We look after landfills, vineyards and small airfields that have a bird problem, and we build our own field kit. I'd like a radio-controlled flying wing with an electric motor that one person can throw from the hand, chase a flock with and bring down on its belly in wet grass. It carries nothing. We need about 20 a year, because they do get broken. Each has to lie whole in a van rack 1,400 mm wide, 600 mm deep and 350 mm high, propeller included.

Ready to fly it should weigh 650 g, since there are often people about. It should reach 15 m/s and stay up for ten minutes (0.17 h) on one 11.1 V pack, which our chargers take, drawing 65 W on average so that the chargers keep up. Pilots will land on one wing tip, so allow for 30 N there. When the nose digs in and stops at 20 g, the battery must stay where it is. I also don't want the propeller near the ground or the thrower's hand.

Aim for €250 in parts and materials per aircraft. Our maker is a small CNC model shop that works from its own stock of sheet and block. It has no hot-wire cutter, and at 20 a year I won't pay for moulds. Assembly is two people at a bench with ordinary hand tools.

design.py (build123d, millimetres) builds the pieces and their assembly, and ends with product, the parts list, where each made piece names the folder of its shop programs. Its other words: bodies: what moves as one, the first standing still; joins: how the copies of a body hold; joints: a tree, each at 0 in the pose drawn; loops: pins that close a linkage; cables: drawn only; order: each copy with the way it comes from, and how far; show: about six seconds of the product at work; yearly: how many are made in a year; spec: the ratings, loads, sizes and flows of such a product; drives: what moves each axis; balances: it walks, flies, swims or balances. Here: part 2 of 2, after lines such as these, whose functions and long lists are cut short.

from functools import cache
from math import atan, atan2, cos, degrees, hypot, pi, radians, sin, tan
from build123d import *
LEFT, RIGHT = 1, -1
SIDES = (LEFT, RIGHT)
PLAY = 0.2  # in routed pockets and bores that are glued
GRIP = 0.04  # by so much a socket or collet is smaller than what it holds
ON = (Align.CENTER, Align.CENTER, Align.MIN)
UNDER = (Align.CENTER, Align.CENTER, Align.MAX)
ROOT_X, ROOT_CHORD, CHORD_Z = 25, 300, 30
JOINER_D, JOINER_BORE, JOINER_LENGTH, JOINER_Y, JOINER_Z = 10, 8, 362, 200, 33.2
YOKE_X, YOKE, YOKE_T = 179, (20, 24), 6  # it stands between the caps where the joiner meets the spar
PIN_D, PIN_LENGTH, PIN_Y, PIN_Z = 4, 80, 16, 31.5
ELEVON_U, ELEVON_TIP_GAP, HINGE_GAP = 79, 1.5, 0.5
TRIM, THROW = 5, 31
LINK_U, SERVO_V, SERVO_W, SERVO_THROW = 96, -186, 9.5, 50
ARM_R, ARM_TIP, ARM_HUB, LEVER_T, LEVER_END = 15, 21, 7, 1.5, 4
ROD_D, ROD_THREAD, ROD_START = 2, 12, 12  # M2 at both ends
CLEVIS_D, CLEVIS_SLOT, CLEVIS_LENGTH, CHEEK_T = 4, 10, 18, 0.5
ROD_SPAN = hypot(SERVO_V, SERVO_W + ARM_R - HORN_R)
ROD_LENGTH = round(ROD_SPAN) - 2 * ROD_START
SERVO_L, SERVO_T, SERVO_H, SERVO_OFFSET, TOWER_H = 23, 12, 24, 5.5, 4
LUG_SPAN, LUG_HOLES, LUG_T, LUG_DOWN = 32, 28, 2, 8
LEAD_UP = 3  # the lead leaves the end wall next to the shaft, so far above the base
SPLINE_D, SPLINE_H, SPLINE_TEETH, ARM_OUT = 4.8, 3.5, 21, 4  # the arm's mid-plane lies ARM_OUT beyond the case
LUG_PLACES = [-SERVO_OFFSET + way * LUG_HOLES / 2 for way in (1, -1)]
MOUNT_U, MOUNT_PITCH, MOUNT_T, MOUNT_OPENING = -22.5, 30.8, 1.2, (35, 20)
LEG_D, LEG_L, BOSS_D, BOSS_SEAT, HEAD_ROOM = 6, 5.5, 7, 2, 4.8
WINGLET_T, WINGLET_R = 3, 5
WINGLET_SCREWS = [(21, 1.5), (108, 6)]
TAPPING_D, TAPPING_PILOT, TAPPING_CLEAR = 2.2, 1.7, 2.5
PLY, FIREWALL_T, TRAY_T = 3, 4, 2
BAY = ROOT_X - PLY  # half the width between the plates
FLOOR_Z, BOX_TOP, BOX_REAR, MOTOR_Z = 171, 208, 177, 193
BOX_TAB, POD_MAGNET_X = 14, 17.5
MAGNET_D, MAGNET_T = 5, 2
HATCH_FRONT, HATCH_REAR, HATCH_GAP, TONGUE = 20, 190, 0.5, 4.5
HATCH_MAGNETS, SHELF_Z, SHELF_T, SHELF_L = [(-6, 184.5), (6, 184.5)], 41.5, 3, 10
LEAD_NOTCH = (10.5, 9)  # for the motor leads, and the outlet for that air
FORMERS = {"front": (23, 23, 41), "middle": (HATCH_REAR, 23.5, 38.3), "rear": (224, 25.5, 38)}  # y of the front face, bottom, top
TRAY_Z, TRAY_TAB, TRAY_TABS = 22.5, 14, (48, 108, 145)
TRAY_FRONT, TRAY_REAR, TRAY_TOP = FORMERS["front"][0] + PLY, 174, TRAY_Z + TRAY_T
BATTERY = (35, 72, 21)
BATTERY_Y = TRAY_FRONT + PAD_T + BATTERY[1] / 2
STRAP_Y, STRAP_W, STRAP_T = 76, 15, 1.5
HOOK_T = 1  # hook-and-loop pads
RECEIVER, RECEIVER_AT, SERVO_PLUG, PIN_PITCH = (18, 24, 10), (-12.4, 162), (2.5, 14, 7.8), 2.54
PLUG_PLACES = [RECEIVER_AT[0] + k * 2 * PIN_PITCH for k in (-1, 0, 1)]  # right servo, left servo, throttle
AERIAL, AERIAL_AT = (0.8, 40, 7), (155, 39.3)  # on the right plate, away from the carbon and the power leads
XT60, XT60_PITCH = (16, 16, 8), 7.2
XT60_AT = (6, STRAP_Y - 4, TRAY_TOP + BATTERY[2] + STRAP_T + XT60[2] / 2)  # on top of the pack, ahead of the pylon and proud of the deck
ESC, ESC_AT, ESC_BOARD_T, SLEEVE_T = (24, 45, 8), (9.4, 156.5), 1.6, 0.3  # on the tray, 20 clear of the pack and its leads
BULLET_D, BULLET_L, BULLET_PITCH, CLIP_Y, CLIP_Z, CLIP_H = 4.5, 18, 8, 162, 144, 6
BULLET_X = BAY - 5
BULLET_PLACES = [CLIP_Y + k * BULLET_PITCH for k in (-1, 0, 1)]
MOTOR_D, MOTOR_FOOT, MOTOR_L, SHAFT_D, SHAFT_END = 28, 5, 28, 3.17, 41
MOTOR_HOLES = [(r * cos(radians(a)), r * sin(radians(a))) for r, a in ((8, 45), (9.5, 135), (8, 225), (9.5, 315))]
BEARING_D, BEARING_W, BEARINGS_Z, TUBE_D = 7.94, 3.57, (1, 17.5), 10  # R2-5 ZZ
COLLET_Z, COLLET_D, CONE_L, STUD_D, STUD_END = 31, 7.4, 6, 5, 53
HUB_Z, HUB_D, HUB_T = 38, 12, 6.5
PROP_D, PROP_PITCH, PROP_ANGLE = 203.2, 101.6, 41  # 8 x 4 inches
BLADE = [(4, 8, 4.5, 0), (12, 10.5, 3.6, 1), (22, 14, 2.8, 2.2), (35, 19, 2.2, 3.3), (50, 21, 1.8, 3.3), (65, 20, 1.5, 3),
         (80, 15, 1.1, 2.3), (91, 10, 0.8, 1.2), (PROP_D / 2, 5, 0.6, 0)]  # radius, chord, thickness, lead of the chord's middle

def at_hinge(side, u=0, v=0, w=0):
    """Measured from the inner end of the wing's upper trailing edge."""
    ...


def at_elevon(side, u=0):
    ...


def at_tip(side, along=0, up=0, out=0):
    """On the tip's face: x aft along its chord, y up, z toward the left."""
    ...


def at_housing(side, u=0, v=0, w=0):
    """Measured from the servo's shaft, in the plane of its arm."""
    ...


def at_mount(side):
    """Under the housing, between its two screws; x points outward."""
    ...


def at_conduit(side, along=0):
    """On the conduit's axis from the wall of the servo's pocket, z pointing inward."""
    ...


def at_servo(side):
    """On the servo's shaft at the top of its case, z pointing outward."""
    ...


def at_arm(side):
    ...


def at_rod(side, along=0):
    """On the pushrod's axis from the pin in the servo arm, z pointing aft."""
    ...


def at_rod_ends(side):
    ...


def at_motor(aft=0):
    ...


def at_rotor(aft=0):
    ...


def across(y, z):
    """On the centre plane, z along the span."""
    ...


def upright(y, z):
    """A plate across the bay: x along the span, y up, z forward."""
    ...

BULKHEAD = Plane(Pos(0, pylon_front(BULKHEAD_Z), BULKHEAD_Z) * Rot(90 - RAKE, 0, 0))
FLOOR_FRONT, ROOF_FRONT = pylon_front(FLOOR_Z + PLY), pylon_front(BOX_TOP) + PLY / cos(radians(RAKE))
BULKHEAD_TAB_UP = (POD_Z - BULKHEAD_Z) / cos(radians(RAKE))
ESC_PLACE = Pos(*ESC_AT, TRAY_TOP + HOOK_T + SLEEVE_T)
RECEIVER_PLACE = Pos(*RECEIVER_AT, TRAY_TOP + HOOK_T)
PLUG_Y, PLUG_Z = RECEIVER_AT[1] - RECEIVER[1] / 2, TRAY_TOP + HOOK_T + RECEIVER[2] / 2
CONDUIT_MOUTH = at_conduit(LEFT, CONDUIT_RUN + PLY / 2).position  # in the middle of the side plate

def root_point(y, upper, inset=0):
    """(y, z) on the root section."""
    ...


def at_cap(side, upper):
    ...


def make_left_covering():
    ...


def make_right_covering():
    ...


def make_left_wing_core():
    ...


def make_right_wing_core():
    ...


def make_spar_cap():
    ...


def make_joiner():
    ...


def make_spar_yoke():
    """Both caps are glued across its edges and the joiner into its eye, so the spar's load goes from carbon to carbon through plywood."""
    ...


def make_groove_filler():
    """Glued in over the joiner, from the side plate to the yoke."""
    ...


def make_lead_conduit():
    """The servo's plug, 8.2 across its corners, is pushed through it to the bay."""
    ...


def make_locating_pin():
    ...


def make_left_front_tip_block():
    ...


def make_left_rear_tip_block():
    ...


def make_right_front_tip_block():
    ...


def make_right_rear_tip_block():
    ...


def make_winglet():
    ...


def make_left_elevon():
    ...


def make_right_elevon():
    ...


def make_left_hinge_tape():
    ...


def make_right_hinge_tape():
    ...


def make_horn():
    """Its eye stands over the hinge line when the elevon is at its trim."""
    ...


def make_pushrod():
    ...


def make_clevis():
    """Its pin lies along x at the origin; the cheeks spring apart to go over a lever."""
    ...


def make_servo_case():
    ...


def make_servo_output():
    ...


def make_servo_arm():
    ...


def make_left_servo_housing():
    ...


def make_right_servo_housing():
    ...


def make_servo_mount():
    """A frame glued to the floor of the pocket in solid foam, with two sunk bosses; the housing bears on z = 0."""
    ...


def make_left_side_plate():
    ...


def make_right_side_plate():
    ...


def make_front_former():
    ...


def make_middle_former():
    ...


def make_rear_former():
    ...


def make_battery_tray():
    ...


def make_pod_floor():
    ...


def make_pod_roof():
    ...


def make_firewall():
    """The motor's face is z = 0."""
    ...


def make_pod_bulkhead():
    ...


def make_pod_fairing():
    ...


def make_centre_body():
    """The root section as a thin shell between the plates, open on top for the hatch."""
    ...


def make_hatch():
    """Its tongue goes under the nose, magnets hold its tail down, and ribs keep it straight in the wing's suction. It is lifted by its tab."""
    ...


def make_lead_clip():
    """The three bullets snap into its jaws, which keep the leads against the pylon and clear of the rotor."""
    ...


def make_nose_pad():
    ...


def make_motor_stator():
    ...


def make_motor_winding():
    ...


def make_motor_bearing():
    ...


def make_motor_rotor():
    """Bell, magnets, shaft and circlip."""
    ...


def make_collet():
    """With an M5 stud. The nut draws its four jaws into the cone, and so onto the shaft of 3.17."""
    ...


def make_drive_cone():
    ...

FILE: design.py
def make_propeller():
    """8 x 4, right-handed, its front face at z = 0."""
    with BuildPart() as blade:
        for r, chord, thick, lead in BLADE:
            pitch = min(degrees(atan(PROP_PITCH / (2 * pi * r))), 10 + 1.2 * r)  # the root flattens into the hub
            with BuildSketch(Plane(Plane.YZ.location * Pos(-lead, HUB_T / 2, r) * Rot(0, 0, pitch))):
                with BuildLine():
                    nose, tail = (-chord / 2, 0), (chord / 2, 0)
                    Bezier(nose, (nose[0], -0.85 * thick), (0.15 * chord, -0.85 * thick), tail)
                    Bezier(tail, (0.15 * chord, 0.5 * thick), (nose[0], 0.5 * thick), nose)
                make_face()
        loft()
    with BuildPart() as propeller:
        Cylinder(HUB_D / 2, HUB_T, align=ON)
        with PolarLocations(0, 2):
            add(blade.part)
        with Locations((0, 0, 0)):
            Cylinder(HUB_D / 2, 2, align=UNDER, mode=Mode.SUBTRACT)
        Hole(STUD_D / 2 + 0.05)
    return propeller.part


# Radio and supply

def make_battery():
    with BuildPart() as pack:
        Box(*BATTERY, align=ON)
        fillet(pack.edges(), 2)
    return pack.part


def make_battery_strap():
    """Threaded round the tray before that is glued in, and closed over the pack."""
    with BuildPart() as strap:
        with BuildSketch(Plane.XZ):
            with Locations((0, (BATTERY[2] + TRAY_T) / 2)):
                RectangleRounded(BATTERY[0] + 2 * STRAP_T, BATTERY[2] + TRAY_T + 2 * STRAP_T, STRAP_T + 1)
                RectangleRounded(BATTERY[0], BATTERY[2] + TRAY_T, 1, mode=Mode.SUBTRACT)
        extrude(amount=STRAP_W / 2, both=True)
    return strap.part


def make_hook_pad():
    with BuildPart() as pad:
        Box(16, 22, HOOK_T, align=ON)
    return pad.part


def make_controller_board():
    """Six switches under the heat sink, a processor, the 5 V regulator's coil and the bulk capacitor."""
    width, length, height = ESC
    with BuildPart() as board:
        with BuildSketch():
            RectangleRounded(width, length, 1.5)
        extrude(amount=ESC_BOARD_T)
        with Locations((0, length / 4, ESC_BOARD_T)):
            with GridLocations(BULLET_PITCH, 7.5, 3, 2):
                Box(5, 6, 1, align=ON)
        with Locations((-5, -4, ESC_BOARD_T)):
            Box(7, 7, 1.2, align=ON)
        with Locations((6, -4, ESC_BOARD_T)):
            Box(6, 6, 3, align=ON)
        with Locations((-5.5, -length / 2 + 6, (ESC_BOARD_T + height) / 2 - 0.2)):
            Cylinder((height - ESC_BOARD_T) / 2, 12, rotation=(90, 0, 0))
    return board.part


def make_controller_sleeve():
    """Shrunk over the lacquered board and its heat sink; air passes along the fins."""
    width, length, height = ESC
    with BuildPart() as sleeve:
        with BuildSketch(Plane.XZ):
            with Locations((0, height / 2)):
                RectangleRounded(width + 2 * SLEEVE_T, height + 2 * SLEEVE_T, SLEEVE_T)
                Rectangle(width, height, mode=Mode.SUBTRACT)
        extrude(amount=length / 2, both=True)
    return sleeve.part


def make_controller_heat_sink():
    width, length, height = ESC
    with BuildPart() as sink:
        with Locations((0, length / 4, ESC_BOARD_T + 1)):
            Box(width - 2, 17, 1.2, align=ON)
            with GridLocations(3, 1, 8, 1):
                Box(1, 17, height - ESC_BOARD_T - 1, align=ON)
    return sink.part


def make_bullet():
    """Plug and socket in one sleeve; they pull apart to free the motor."""
    with BuildPart() as bullet:
        Cylinder(BULLET_D / 2, BULLET_L)
        chamfer(bullet.edges().filter_by(GeomType.CIRCLE), 0.8)
    return bullet.part


def make_receiver():
    """Three sockets face forward."""
    with BuildPart() as receiver:
        Box(*RECEIVER, align=ON)
        fillet(receiver.edges().filter_by(Axis.Z), 1)
        with Locations((0, -RECEIVER[1] / 2, RECEIVER[2] / 2)):
            with GridLocations(2 * PIN_PITCH, 1, 3, 1):
                Box(SERVO_PLUG[0] - GRIP, SERVO_PLUG[1], SERVO_PLUG[2] - GRIP, mode=Mode.SUBTRACT)
    return receiver.part


def make_aerial():
    with BuildPart() as dipole:
        Box(*AERIAL, align=(Align.MIN, Align.CENTER, Align.CENTER))
        fillet(dipole.edges().filter_by(Axis.X), 1)
    return dipole.part


def make_servo_plug():
    """Three pins at 2.54; two bevelled edges key it."""
    with BuildPart() as plug:
        Box(*SERVO_PLUG)
        chamfer(plug.edges().filter_by(Axis.Y).group_by(Axis.X)[0], 0.6)
    return plug.part


def xt60(inset, length):
    """The XT60 outline, keyed by two cut corners, from y = 0 forward."""
    with BuildPart() as shell:
        Box(XT60[0] - 2 * inset, length, XT60[2] - 2 * inset, align=(Align.CENTER, Align.MAX, Align.CENTER))
        chamfer(shell.edges().filter_by(Axis.Y).group_by(Axis.X)[0], 2.5 - inset / 2)
    return shell.part


def make_battery_plug():
    body, nose = xt60(0, XT60[1] / 2), xt60(1, XT60[1] / 2)
    with BuildPart() as plug:
        add(body)
        with Locations((0, XT60[1] / 2, 0)):
            add(nose)
    return plug.part


def make_controller_plug():
    body, socket = xt60(0, XT60[1]), xt60(1 + GRIP / 2, XT60[1] / 2)
    with BuildPart() as plug:
        with Locations((0, XT60[1], 0)):
            add(body)
        with Locations((0, XT60[1] / 2, 0)):
            add(socket, mode=Mode.SUBTRACT)
    return plug.part


# Standard parts

def screw(d, length, head_d, head_h, socket=None):
    """The head bears on z = 0. A socket is given across its flats; the others have a cross recess."""
    with BuildPart() as part:
        Cylinder(head_d / 2, head_h, align=ON)
        fillet(part.edges().sort_by(Axis.Z)[-1], 0.1 * d if socket else 0.5 * head_h)
        Cylinder(d / 2, length, align=UNDER)
        with BuildSketch(Plane.XY.offset(head_h)):
            if socket:
                RegularPolygon(socket / 2, 6, major_radius=False)
            else:
                Rectangle(head_d / 2, d / 4)
                Rectangle(d / 4, head_d / 2)
        extrude(amount=-0.55 * head_h, mode=Mode.SUBTRACT)
    return part.part


def ring(bore, outside, height):
    with BuildPart() as part:
        Cylinder(outside / 2, height, align=ON)
        if bore:
            Hole(bore / 2)
    return part.part


def nut(d, flats, height, collar=0):
    """The collar holds a nylon insert."""
    with BuildPart() as part:
        with BuildSketch():
            RegularPolygon(flats / 2, 6, major_radius=False)
        extrude(amount=height)
        if collar:
            with Locations((0, 0, height)):
                Cone(0.47 * flats, 0.4 * flats, collar, align=ON)
        Hole(d / 2)
    return part.part


if __name__ == "__main__":
    winglet, spar_cap, horn, pushrod, clevis = make_winglet(), make_spar_cap(), make_horn(), make_pushrod(), make_clevis()
    servo_mount, servo_case, servo_output, servo_arm = make_servo_mount(), make_servo_case(), make_servo_output(), make_servo_arm()
    motor_bearing, hook_pad, bullet, servo_plug = make_motor_bearing(), make_hook_pad(), make_bullet(), make_servo_plug()
    winglet_screw, servo_screw = screw(TAPPING_D, 9.5, 4.2, 1.8), screw(TAPPING_D, 6.5, 4.2, 1.8)
    arm_screw, motor_screw, motor_washer = screw(2, 5, 4, 1.6), screw(3, 8, 5.5, 3, socket=2.5), ring(3.2, 7, 0.5)
    lock_nut, magnet = nut(ROD_D, 4, 1.6), ring(0, MAGNET_D, MAGNET_T)
    spar_yoke, groove_filler, lead_conduit = make_spar_yoke(), make_groove_filler(), make_lead_conduit()
    assembly = Compound(children=[
        Plane.YZ.offset(BAY).location * make_left_side_plate(),  # Left side plate-1
        Plane.YZ.offset(-BAY).location * make_right_side_plate(),  # Right side plate-1
        Location() * make_centre_body(),  # Centre body-1
        upright(*FORMERS["front"][:2]) * make_front_former(),  # Front former-1
        upright(*FORMERS["middle"][:2]) * make_middle_former(),  # Middle former-1
        upright(*FORMERS["rear"][:2]) * make_rear_former(),  # Rear former-1
        Pos(0, TRAY_FRONT, TRAY_Z) * make_battery_tray(),  # Battery tray-1
        upright(TRAY_FRONT, TRAY_TOP) * make_nose_pad(),  # Nose pad-1
        Location() * make_hatch(),  # Hatch-1
        Pos(0, FLOOR_FRONT, FLOOR_Z) * make_pod_floor(),  # Pod floor-1
        Pos(0, ROOF_FRONT, BOX_TOP - PLY) * make_pod_roof(),  # Pod roof-1
        upright(BOX_REAR, FLOOR_Z + PLY) * make_firewall(),  # Firewall-1
        BULKHEAD.location * make_pod_bulkhead(),  # Pod bulkhead-1
        Location() * make_pod_fairing(),  # Pod fairing-1
        *[Pos(*at, z) * magnet for z in (SHELF_Z - MAGNET_T, SHELF_Z) for at in HATCH_MAGNETS],  # Magnet
        *[BULKHEAD.location * Pos(side * POD_MAGNET_X, BULKHEAD_TAB_UP, z) * magnet for z in (-MAGNET_T, 0) for side in SIDES],  # Magnet
        across(JOINER_Y, JOINER_Z) * make_joiner(),  # Joiner-1
        across(PIN_Y, PIN_Z) * make_locating_pin(),  # Locating pin-1
        Location() * make_left_wing_core(),  # Left wing core-1
        Location() * make_right_wing_core(),  # Right wing core-1
        *[Pos(side * YOKE_X, JOINER_Y, JOINER_Z) * Plane.YZ.location * spar_yoke for side in SIDES],  # Spar yoke
        *[Pos(side * (ROOT_X + PLAY / 2), JOINER_Y, JOINER_Z + (JOINER_D + PLAY) / 2) * Rot(90, 90 - side * 90, 0) * groove_filler for side in SIDES],  # Groove filler
        *[at_conduit(side, PLAY) * lead_conduit for side in SIDES],  # Lead conduit
        Location() * make_left_covering(),  # Left covering-1
        Location() * make_right_covering(),  # Right covering-1
        *[at_cap(side, upper) * spar_cap for side in SIDES for upper in (False, True)],  # Spar cap
        Location() * make_left_front_tip_block(),  # Left front tip block-1
        Location() * make_left_rear_tip_block(),  # Left rear tip block-1
        Location() * make_right_front_tip_block(),  # Right front tip block-1
        Location() * make_right_rear_tip_block(),  # Right rear tip block-1
        *[at_tip(side, out=WINGLET_T / 2) * winglet for side in SIDES],  # Winglet
        *[at_tip(side, *at, WINGLET_T) * Rot(0, 90 - side * 90, 0) * winglet_screw for side in SIDES for at in WINGLET_SCREWS],  # Winglet screw
        at_elevon(LEFT, ELEVON_U) * make_left_elevon(),  # Left elevon-1
        at_elevon(RIGHT, ELEVON_U) * make_right_elevon(),  # Right elevon-1
        at_hinge(LEFT, ELEVON_U) * make_left_hinge_tape(),  # Left hinge tape-1
        at_hinge(RIGHT, ELEVON_U) * make_right_hinge_tape(),  # Right hinge tape-1
        *[at_elevon(side, LINK_U) * horn for side in SIDES],  # Horn
        *[at_mount(side) * servo_mount for side in SIDES],  # Servo mount
        at_housing(LEFT) * make_left_servo_housing(),  # Left servo housing-1
        at_housing(RIGHT) * make_right_servo_housing(),  # Right servo housing-1
        *[at_servo(side) * servo_case for side in SIDES],  # Servo case
        *[at_servo(side) * Pos(0, y, -LUG_DOWN) * servo_screw for side in SIDES for y in LUG_PLACES],  # Servo screw
        *[at_mount(side) * Pos(0, end * MOUNT_PITCH / 2, BOSS_SEAT) * servo_screw for side in SIDES for end in (1, -1)],  # Servo screw
        *[at_arm(side) * servo_output for side in SIDES],  # Servo output
        *[at_arm(side) * servo_arm for side in SIDES],  # Servo arm
        *[at_arm(side) * Pos(0, 0, ARM_OUT + LEVER_T / 2) * arm_screw for side in SIDES],  # Arm screw
        *[at_rod(side, ROD_START) * pushrod for side in SIDES],  # Pushrod
        *[end * clevis for side in SIDES for end in at_rod_ends(side)],  # Clevis
        *[end * Pos(0, 0, CLEVIS_LENGTH) * lock_nut for side in SIDES for end in at_rod_ends(side)],  # Lock nut
        at_motor() * make_motor_stator(),  # Motor stator-1
        at_motor() * make_motor_winding(),  # Motor winding-1
        *[at_motor(z) * motor_bearing for z in BEARINGS_Z],  # Motor bearing
        at_rotor() * make_motor_rotor(),  # Motor rotor-1
        *[at_motor(-FIREWALL_T - 0.5) * Pos(*at) * motor_washer for at in MOTOR_HOLES],  # Motor washer
        *[at_motor(-FIREWALL_T - 0.5) * Pos(*at) * Rot(180, 0, 0) * motor_screw for at in MOTOR_HOLES],  # Motor screw, thread lock
        at_rotor(COLLET_Z) * make_collet(),  # Collet-1
        at_rotor(COLLET_Z) * make_drive_cone(),  # Drive cone-1
        at_rotor(HUB_Z) * make_propeller(),  # Propeller-1
        at_rotor(HUB_Z + HUB_T) * ring(5.3, 10, 1),  # Propeller washer-1
        at_rotor(HUB_Z + HUB_T + 1) * nut(STUD_D, 8, 4.7, collar=1.5),  # Propeller nut-1
        Pos(0, BATTERY_Y, TRAY_TOP) * make_battery(),  # Battery-1
        Pos(0, STRAP_Y, TRAY_Z) * make_battery_strap(),  # Battery strap-1
        Pos(XT60_AT) * make_battery_plug(),  # Battery plug-1
        Pos(XT60_AT) * make_controller_plug(),  # Controller plug-1
        *[Pos(*at, TRAY_TOP) * hook_pad for at in (ESC_AT, RECEIVER_AT)],  # Hook pad
        ESC_PLACE * make_controller_board(),  # Speed controller board-1
        ESC_PLACE * make_controller_heat_sink(),  # Speed controller heat sink-1
        ESC_PLACE * make_controller_sleeve(),  # Speed controller sleeve-1
        Pos(BULLET_X, CLIP_Y, CLIP_Z) * make_lead_clip(),  # Lead clip-1
        *[Pos(BULLET_X, y, CLIP_Z) * bullet for y in BULLET_PLACES],  # Bullet connector
        RECEIVER_PLACE * make_receiver(),  # Receiver-1
        Pos(-BAY, *AERIAL_AT) * make_aerial(),  # Aerial-1
        *[Pos(x, PLUG_Y, PLUG_Z) * servo_plug for x in PLUG_PLACES],  # Servo plug
    ])


def made(name, material, finish):
    return {name: {"folder": name.lower().replace(" ", "_"), "material": material, "finish": finish}}


def bought(what, finish, material, grams, **more):
    return {"bought": what, "finish": finish, "material": material, "grams": grams, **more}


def thread(male, d, pitch, start, end, at=(0, 0)):
    return {"male": male, "d": d, "pitch": pitch, "from": [*at, start], "to": [*at, end]}


def copies(name, *numbers):
    return [f"{name}-{n}" for n in numbers]


def xyz(place):
    return list(place.position)


def way(place, *direction):
    return list((place * Pos(*direction)).position - place.position)


def cable(d, colour, *points):
    """Through points (place, direction) of the airframe."""
    return {"d": d, "finish": f"{colour} rubber", "through": [["airframe", list(at), list(heading)] for at, heading in points]}


def put(names, source, travel, **more):
    return {"put": names if isinstance(names, list) else [names], "from": list(source), "travel": travel, **more}


GREEN, YELLOW, PALE, DARK = "#9fe39f plastic", "#d2d214 paint", "#d9d9d9 paint", "#55555a paint"
SERVO, MOTOR = "micro servo MG90S 5 V, metal gears, 0.18 N m at stall, with potentiometer", "brushless outrunner motor 2828, 1400 rpm/V, 11.1 V 180 W"
CONTROLLER, ADAPTER = "brushless speed controller 11.1 V 25 A with 5 V 3 A regulator, lacquered and sleeved", "collet propeller adapter 3.17 to M5"
UP, DOWN, AFT, FORE, PORTWARD, STARBOARD = (0, 0, 1), (0, 0, -1), (0, 1, 0), (0, -1, 0), (1, 0, 0), (-1, 0, 0)
HANDS = [(LEFT, "Left", "left", 1), (RIGHT, "Right", "right", 2)]
PLATES = ["Left side plate-1", "Right side plate-1"]
CROSS_PIECES = ["Front former-1", "Middle former-1", "Rear former-1", "Battery tray-1", "Pod floor-1", "Firewall-1", "Pod roof-1", "Pod bulkhead-1"]
MOTOR_SCREWS = copies("Motor screw, thread lock", 1, 2, 3, 4)

pieces = {
    **made("Centre body", "PA12", DARK), **made("Hatch", "PA12", DARK), **made("Pod fairing", "PA12", "#9fe39f paint"), **made("Lead clip", "PA12", "white plastic"),
    **made("Winglet", "foam", "#d2d214 plastic"), **made("Nose pad", "foam", "dark grey plastic"), **made("Servo mount", "PA12", "white plastic"),
    **made("Groove filler", "foam", GREEN),
    "Pushrod": {**made("Pushrod", "stainless steel 304", "stainless steel")["Pushrod"],
                "threads": [thread(True, ROD_D, 0.4, 0, ROD_THREAD), thread(True, ROD_D, 0.4, ROD_LENGTH, ROD_LENGTH - ROD_THREAD)]},
    "Joiner": bought("carbon tube 10 x 8 x 362", "black plastic", "carbon fibre", 16),
    "Locating pin": bought("carbon rod 4 x 80", "black plastic", "carbon fibre", 1.5),
    "Spar cap": bought("carbon strip 6 x 0.8 x 630", "black plastic", "carbon fibre", 4.7),
    "Lead conduit": bought("paper tube 12 x 11.4 x 112", "white paint", "card", 1),
    "Horn": bought("nylon control horn 22 mm, glue-on foot", "white plastic", "PA6", 0.6),
    "Clevis": bought("spring steel clevis clip M2 with 1.5 pin", "blackened steel", "spring steel", 0.8, flexible=True, threads=[thread(False, ROD_D, 0.4, CLEVIS_LENGTH, CLEVIS_SLOT)]),
    "Servo case": bought(SERVO, "black plastic", "ABS", 12),
    "Servo output": bought(SERVO, "brass", "brass C360", 1, threads=[thread(False, 2, 0.4, SPLINE_H, SPLINE_H - 5)]),
    "Servo arm": bought("servo arm 21 mm, 21 teeth", "white plastic", "PA6", 0.3),
    "Motor stator": bought(MOTOR, "black paint", "aluminium 6061-T6", 20, threads=[thread(False, 3, 0.5, 0, MOTOR_FOOT, at) for at in MOTOR_HOLES]),
    "Motor winding": bought(MOTOR, "copper", "copper", 9),
    "Motor bearing": bought(MOTOR, "steel", "bearing steel 100Cr6", 0.8),
    "Motor rotor": bought(MOTOR, "#6e2424 paint", "aluminium 6061-T6", 21),
    "Collet": bought(ADAPTER, "aluminium", "aluminium 7075-T6", 1.2, threads=[thread(True, STUD_D, 0.8, STUD_END - COLLET_Z, HUB_Z - COLLET_Z + 4)]),
    "Drive cone": bought(ADAPTER, "#3c3c3c paint", "aluminium 7075-T6", 1.1),
    "Propeller": bought("propeller 8 x 4 inch, glass-filled nylon", "#3c3c3c plastic", "PA6-GF30", 7),
    "Battery": bought("lithium-polymer battery 3S 11.1 V 1.3 Ah 30C", "#27408b plastic", "PVC", 115),
    "Battery strap": bought("hook-and-loop strap 15 x 200", "black plastic", "fabric", 2, flexible=True),
    "Hook pad": bought("self-adhesive hook-and-loop pad 16 x 22", "black plastic", "fabric", 0.2),
    "Battery plug": bought("XT60 connector, female, 60 A", "yellow plastic", "PA6", 3.4),
    "Controller plug": bought("XT60 connector, male, 60 A", "yellow plastic", "PA6", 3.4),
    "Speed controller board": bought(CONTROLLER, "#1d5c32 plastic", "FR4", 18),
    "Speed controller heat sink": bought(CONTROLLER, "aluminium", "aluminium 6063-T6", 3),
    "Speed controller sleeve": bought(CONTROLLER, "black plastic", "PVC", 1),
    "Bullet connector": bought("bullet connector pair 3.5 mm 40 A in shrink sleeve", "black plastic", "PVC", 1),
    "Receiver": bought("radio receiver 2.4 GHz, 3 channels, 5 V, with failsafe", "#202020 plastic", "ABS", 5),
    "Aerial": bought("printed dipole antenna 2.4 GHz, self-adhesive, on a coaxial lead", "#202020 plastic", "FR4", 0.5),
    "Servo plug": bought("servo plug, 3 pins at 2.54, 3 A", "black plastic", "PA6", 0.3),
    "Magnet": {"bought": "MAGNET 5x2"},
    "Winglet screw": {"bought": "TAPPING 2.2x9.5", "finish": "brass"},
    "Servo screw": {"bought": "TAPPING 2.2x6.5"},
    "Arm screw": {"bought": "ISO7045 M2x5"},  # with a drop of thread lock
    "Lock nut": {"bought": "ISO4032 M2"},
    "Motor screw, thread lock": {"bought": "ISO4762 M3x8"},
    "Motor washer": {"bought": "ISO7089 M3"},
    "Propeller washer": {"bought": "ISO7089 M5", "finish": "blackened steel"},
    "Propeller nut": {"bought": "ISO7040 M5", "finish": "blackened steel"},  # a pusher's drag would undo a plain nut
}
for name in ("Front former", "Middle former", "Rear former", "Battery tray", "Spar yoke"):
    pieces |= made(name, "plywood", "plywood")
for name in ("Pod floor", "Pod roof", "Firewall", "Pod bulkhead"):
    pieces |= made(name, "plywood", "#b4b4b4 paint")

bodies = {"airframe": PLATES, "rotor": ["Motor rotor-1", "Collet-1", "Drive cone-1", "Propeller-1", "Propeller washer-1", "Propeller nut-1"]}
joints = [{"name": "propeller", "type": "hinge", "on": "airframe", "moves": "rotor", "at": xyz(at_motor(BEARINGS_Z[1])), "axis": FORE}]
drives = [{"joint": "propeller", "by": ["Motor stator-1", "Motor rotor-1"], "rated": 0.1, "peak": 0.12, "speed": 72000}]
loops = []
joins = [[plate, other, "glue"] for plate in PLATES for other in [*CROSS_PIECES, "Centre body-1", "Joiner-1", "Locating pin-1"]]
joins += [[f"Magnet-{2 * k + i}", holder, "glue"] for k, holder in enumerate(("Centre body-1", "Hatch-1", "Pod bulkhead-1", "Pod fairing-1")) for i in (1, 2)]
joins += [[f"Magnet-{k}", f"Magnet-{k + 2}", "magnet"] for k in (1, 2, 5, 6)]
joins += [[bullet, "Lead clip-1", "snap"] for bullet in copies("Bullet connector", 1, 2, 3)]
joins += [["Nose pad-1", "Front former-1", "glue"], ["Lead clip-1", PLATES[0], "glue"], ["Aerial-1", PLATES[1], "glue"],
          ["Battery strap-1", "Battery-1", "tie"], ["Battery strap-1", "Battery tray-1", "tie"], ["Collet-1", "Motor rotor-1", "clamp"]]
# The plugs hold by their spring contacts and pull apart by hand; the XT60 pair lies on the strap, under the hatch's blister
joins += [[plug, "Receiver-1", "press"] for plug in copies("Servo plug", 1, 2, 3)]
joins += [["Battery plug-1", "Controller plug-1", "press"], ["Controller plug-1", "Battery strap-1", "rests"]]
# A pad is two self-adhesive halves, which part in the middle
joins += [["Hook pad-1", "Battery tray-1", "glue"], ["Hook pad-1", "Speed controller sleeve-1", "glue"], ["Hook pad-2", "Battery tray-1", "glue"], ["Hook pad-2", "Receiver-1", "glue"]]

order = [{"group": "tray", "steps": [{"put": ["Battery tray-1"]}, {"put": ["Battery strap-1"], "in_place": "threaded"}]},
         {"put": [PLATES[1]]}, put("Aerial-1", PORTWARD, 10), put("Centre body-1", PORTWARD, 50),
         *(put("@tray" if name == "Battery tray-1" else name, PORTWARD, 55) for name in CROSS_PIECES), put(PLATES[0], PORTWARD, 10),
         put(copies("Magnet", 1, 2), UP, 15), put(copies("Magnet", 5, 6), BULKHEAD.z_dir, 10), put("Nose pad-1", UP, 30),
         put("Joiner-1", PORTWARD, 220), put("Locating pin-1", PORTWARD, 70)]

for side, Hand, hand, n in HANDS:
    core, film, housing, tape, surface = (f"{Hand} {name}-1" for name in ("wing core", "covering", "servo housing", "hinge tape", "elevon"))
    yoke, filler, conduit, mount = (f"{name}-{n}" for name in ("Spar yoke", "Groove filler", "Lead conduit", "Servo mount"))
    blocks, pair = [f"{Hand} {end} tip block-1" for end in ("front", "rear")], (2 * n - 1, 2 * n)
    lower_cap, upper_cap = copies("Spar cap", *pair)
    clevises, lock_nuts = copies("Clevis", *pair), copies("Lock nut", *pair)
    along_hinge, outward, rod_aft = way(at_hinge(side), 1, 0, 0), way(at_servo(side), 0, 0, 1), way(at_rod(side), 0, 0, 1)
    rod_fore, off_tip = way(at_rod(side), 0, 0, -1), way(at_tip(side), 0, 0, side)

    pieces |= made(f"{Hand} side plate", "plywood", PALE) | made(f"{Hand} servo housing", "PA12", "#3c3c3c plastic")
    pieces |= made(f"{Hand} wing core", "foam", GREEN)
    pieces |= made(f"{Hand} front tip block", "PA12", "white plastic") | made(f"{Hand} rear tip block", "PA12", "white plastic")
    pieces |= made(f"{Hand} elevon", "cedar", YELLOW)
    pieces[f"{Hand} covering"] = bought("iron-on polyester laminating film 0.04, 50 g a square metre", GREEN, "PET", 13.3, flexible=True)
    pieces[f"{Hand} hinge tape"] = bought("hinge tape 25 mm", "clear", "PET", 1.5, flexible=True)

    bodies |= {f"{hand} servo arm": [f"Servo output-{n}", f"Servo arm-{n}", f"Arm screw-{n}"], f"{hand} pushrod": [f"Pushrod-{n}", *clevises, *lock_nuts],
               f"{hand} elevon": [surface, f"Horn-{n}"]}
    joints += [{"name": f"{hand} servo", "type": "hinge", "on": "airframe", "moves": f"{hand} servo arm", "at": xyz(at_servo(side)), "axis": along_hinge, "range": [-SERVO_THROW, SERVO_THROW]},
               {"name": f"{hand} clevis", "type": "hinge", "on": f"{hand} servo arm", "moves": f"{hand} pushrod", "at": xyz(at_rod(side)), "axis": along_hinge},
               {"name": f"{hand} elevon", "type": "hinge", "on": "airframe", "moves": f"{hand} elevon", "at": xyz(at_hinge(side, LINK_U)), "axis": along_hinge,
                "range": [-THROW, THROW], "flexes": tape}]
    loops += [{"between": [f"{hand} pushrod", f"{hand} elevon"], "at": xyz(at_rod(side, ROD_SPAN)), "axis": along_hinge}]
    drives += [{"joint": f"{hand} servo", "by": [f"Servo case-{n}", f"Servo output-{n}"], "rated": 0.1, "peak": 0.18, "speed": 550}]
    joins += [[core, other, "glue"] for other in (f"{Hand} side plate-1", "Joiner-1", "Locating pin-1", lower_cap, upper_cap, yoke, filler, conduit, mount, *blocks, film, tape, f"Winglet-{n}")]
    joins += [[yoke, other, "glue"] for other in ("Joiner-1", lower_cap, upper_cap)]
    joins += [[surface, other, "glue"] for other in (tape, f"Horn-{n}")]

    # Glue is run along the open groove once the panel is on the joiner. The servo's lead is pushed down its conduit before the unit goes in.
    # The film is laid round the panel once and ironed on; the clevises are sprung open to go over their levers
    order += [{"group": f"{hand} servo unit", "steps": [{"put": [housing]}, put([f"Servo case-{n}", f"Servo output-{n}"], DOWN, 20), put(copies("Servo screw", *pair), outward, 30),
                                                        put(f"Servo arm-{n}", outward, 20), put(f"Arm screw-{n}", outward, 20)]},
              {"group": f"{hand} panel", "steps": [{"put": [core]}, put(lower_cap, DOWN, 10), put(yoke, UP, 35), put(blocks, off_tip, 15), put(mount, UP, 30),
                                                   put(conduit, way(at_conduit(side), 0, 0, 1), 125)]},
              put(f"@{hand} panel", (side, 0, 0), 170), put(filler, UP, 20), put(upper_cap, UP, 10), {"put": [film], "in_place": "wound"},
              put(f"@{hand} servo unit", UP, 25), put(copies("Servo screw", *(4 + k for k in pair)), UP, 25),
              {"group": f"{hand} control surface", "steps": [{"put": [surface]}, put(tape, UP, 10), put(f"Horn-{n}", UP, 10)]},
              put(f"@{hand} control surface", UP, 30),
              {"group": f"{hand} link", "steps": [{"put": [f"Pushrod-{n}"]}, put(lock_nuts[0], rod_fore, 12), put(clevises[0], rod_fore, 12), put(lock_nuts[1], rod_aft, 12), put(clevises[1], rod_aft, 12)]},
              put(f"@{hand} link", UP, 20), put(f"Winglet-{n}", off_tip, 20), put(copies("Winglet screw", *pair), off_tip, 15)]

order += [put(["Motor stator-1", "Motor winding-1", *copies("Motor bearing", 1, 2), "Motor rotor-1"], AFT, 20),
          put(copies("Motor washer", 1, 2, 3, 4), FORE, 40), put(MOTOR_SCREWS, FORE, 45),
          {"group": "pod", "steps": [{"put": ["Pod fairing-1"]}, put(copies("Magnet", 7, 8), -BULKHEAD.z_dir, 10)]}, put("@pod", BULKHEAD.z_dir, 35),
          {"put": ["Lead clip-1"], "path": [[-3, 0, 0], [0, 50, 0]]}, put(copies("Bullet connector", 1, 2, 3), STARBOARD, 15),
          {"group": "radio", "steps": [{"put": ["Receiver-1"]}, put("Hook pad-2", DOWN, 5), put(copies("Servo plug", 1, 2, 3), FORE, 15)]},
          {"put": ["@radio"], "path": [[3, 0, 0], [0, 0, 35], [0, -170, 0]]},
          {"group": "controller", "steps": [{"put": [f"Speed controller {part}-1" for part in ("board", "heat sink", "sleeve")]}, put("Hook pad-1", DOWN, 5)]},
          {"put": ["@controller"], "path": [[0, 0, 35], [0, -170, 0]]},
          put("Collet-1", AFT, 15), put("Drive cone-1", AFT, 25), put("Propeller-1", AFT, 25), put("Propeller washer-1", AFT, 12), put("Propeller nut-1", AFT, 12),
          put("Battery-1", UP, 40), put("Controller plug-1", UP, 20), put("Battery plug-1", FORE, 12),
          {"group": "hatch", "steps": [{"put": ["Hatch-1"]}, put(copies("Magnet", 3, 4), DOWN, 8)]},
          {"put": ["@hatch"], "turn": {"at": [0, *root_point(HATCH_FRONT, True)], "axis": PORTWARD, "angle": 4}, "path": [[0, 5, 1.8], [0, 0, 10], [0, -200, 0]]}]

# Rails and leads
# 11.1 V, 39 A at most: battery - two 16 AWG leads - XT60 pair - two 16 AWG leads - speed controller, 25 A.
# Motor, 16 A at full throttle, sensorless: speed controller - three 18 AWG leads with 3.5 bullets. The controller brakes it electrically.
# 5 V, 3 A: the controller's regulator - throttle lead - receiver - a three-core lead to each servo, 1 A at stall, with its pulse.
# Each servo reads its own potentiometer. Like most hobby flight packs, this one has no fuse or protection board: the controller cuts
# the motor when it runs hot or the pack falls to 9.6 V, and the pack is charged outside the aircraft.
# Stop: a switch on the transmitter, or loss of signal, cuts the motor. Pulling the XT60 isolates everything: with the hatch off it stands
# above the deck, free on both sides and 127 ahead of the propeller, and the battery's half comes away forward on a loop of its lead.
# Transmitter: the thrust line lies 135 above the centre of mass, which no motor angle shortens, so throttle is mixed to up elevon, and the
# launch and landing mode holds the motor to 8000 rpm (2.6 N, 0.35 N m nose down; at 8 m/s the elevons have 0.4 N m). Full power is for 12 m/s and more.
CORE_D, MOTOR_LEAD_D, SUPPLY_LEAD_D = 1.2, 2.3, 2.8  # 26, 18 and 16 AWG
ESC_FRONT, ESC_REAR, ESC_Z = ESC_AT[1] - ESC[1] / 2, ESC_AT[1] + ESC[1] / 2, TRAY_TOP + HOOK_T + SLEEVE_T + ESC_BOARD_T + SUPPLY_LEAD_D / 2
PACK_REAR, PACK_TOP, PLUG_END = BATTERY_Y + BATTERY[1] / 2, TRAY_TOP + BATTERY[2], PLUG_Y - SERVO_PLUG[1] / 2
XT60_FRONT, XT60_REAR, LOOP_R = XT60_AT[1] - XT60[1] / 2, XT60_AT[1] + XT60[1], 3 * SUPPLY_LEAD_D
cables = []

for pole, colour, lane in ((1, "red", -17.4), (-1, "black", -14.4)):  # the pack's leads turn up behind it, run forward over the strap and turn into the plug
    x, high = XT60_AT[0] + pole * XT60_PITCH / 2, PACK_TOP + STRAP_T + SUPPLY_LEAD_D / 2
    cables += [cable(SUPPLY_LEAD_D, colour, ((lane + 4, PACK_REAR, high - 2 * LOOP_R), AFT), ((lane + 4, PACK_REAR + LOOP_R, high - LOOP_R), UP), ((lane + 4, PACK_REAR, high), FORE),
                     ((lane, STRAP_Y, high), FORE), ((lane, XT60_FRONT, high), FORE), (((lane + x) / 2, XT60_FRONT - (x - lane) / 2, high), PORTWARD), ((x, XT60_FRONT, XT60_AT[2]), AFT)),
               cable(SUPPLY_LEAD_D, colour, ((x, XT60_REAR, XT60_AT[2]), AFT), ((x + 2, PACK_REAR, high), (0, 1, -0.4)), ((x + 7, ESC_FRONT, ESC_Z), AFT))]
for k, (y, colour) in enumerate(zip(BULLET_PLACES, ("red", "yellow", "black"))):
    x, bend = LEAD_NOTCH[0] + 2 + 3 * k, 3 * MOTOR_LEAD_D
    cables += [cable(MOTOR_LEAD_D, colour, ((x, ESC_REAR, ESC_Z), AFT), *(((x, ESC_REAR + bend, z), UP) for z in (ESC_Z + bend, SHELF_Z + 4)), ((BULLET_X, y, CLIP_Z - BULLET_L / 2), UP)),
               cable(MOTOR_LEAD_D, colour, ((BULLET_X, y, CLIP_Z + BULLET_L / 2), UP), ((1 + 2.5 * k, BOX_REAR + 3, FLOOR_Z + 3), UP), ((1 + 2.5 * k, BOX_REAR + 3, MOTOR_Z - 12.5), UP))]
cables += [cable(1.1, "grey", ((RECEIVER_AT[0], RECEIVER_AT[1] + 6, TRAY_TOP + HOOK_T + RECEIVER[2]), UP), ((RECEIVER_AT[0] - 2, RECEIVER_AT[1], AERIAL_AT[1]), FORE),
                 ((AERIAL[0] - BAY, *AERIAL_AT), STARBOARD))]
for k, colour in ((-1, "brown"), (0, "red"), (1, "orange")):  # earth, 5 V and pulse
    pin_z, lead_z = PLUG_Z + k * PIN_PITCH, CONDUIT_MOUTH.Z + k * CORE_D
    cables += [cable(CORE_D, colour, ((PLUG_PLACES[2], PLUG_END, pin_z), FORE), ((PLUG_PLACES[2], ESC_FRONT - 1, pin_z), FORE), ((PLUG_PLACES[2] + 4, ESC_FRONT - 5, pin_z), PORTWARD),
                     ((PLUG_PLACES[2] + 8, ESC_FRONT, ESC_Z + (k + 0.5) * CORE_D), AFT))]
    across_bay = [((PLUG_PLACES[1] + 8, ESC_FRONT - 3, lead_z - 1), PORTWARD), ((BAY - 10, ESC_FRONT - 3, lead_z - 1), PORTWARD)]
    for side, x, detour in ((RIGHT, PLUG_PLACES[0], []), (LEFT, PLUG_PLACES[1], across_bay)):
        out, exit_u, wall_v = way(at_servo(side), 0, 0, 1), LEAD_UP - ARM_OUT - TOWER_H - SERVO_H, SERVO_L / 2 - SERVO_OFFSET
        cables += [cable(CORE_D, colour, ((x, PLUG_END, pin_z), FORE), *detour, ((side * (BAY - 5), CONDUIT_MOUTH.Y + 6, lead_z), FORE), ((side * CONDUIT_MOUTH.X, CONDUIT_MOUTH.Y, lead_z), out),
                         (xyz(at_housing(side, exit_u - 4, wall_v + 4, (k - 0.5) * CORE_D)), out), (xyz(at_housing(side, exit_u, wall_v, (k - 0.5) * CORE_D)), way(at_housing(side), 0, -1, 0)))]

product = {
    "name": "RC flying wing aircraft",
    "yearly": 20,
    "pieces": pieces,
    "bodies": bodies,
    "joins": joins,
    "joints": joints,
    "loops": loops,
    "drives": drives,
    "balances": True,  # it flies
    "cables": cables,
    "order": order,
    "show": [{"move": {"propeller": 720 * (k + 1), "left servo": left * SERVO_THROW, "right servo": right * SERVO_THROW}, "seconds": 1, "steady": True}
             for k, (left, right) in enumerate(((0, 0), (0.9, 0.9), (-0.9, -0.9), (0.9, -0.9), (-0.9, 0.9), (0, 0)))],
    "spec": {"grams": 650, "volts": 11.1, "watts": 65, "run_hours": 0.17},
}
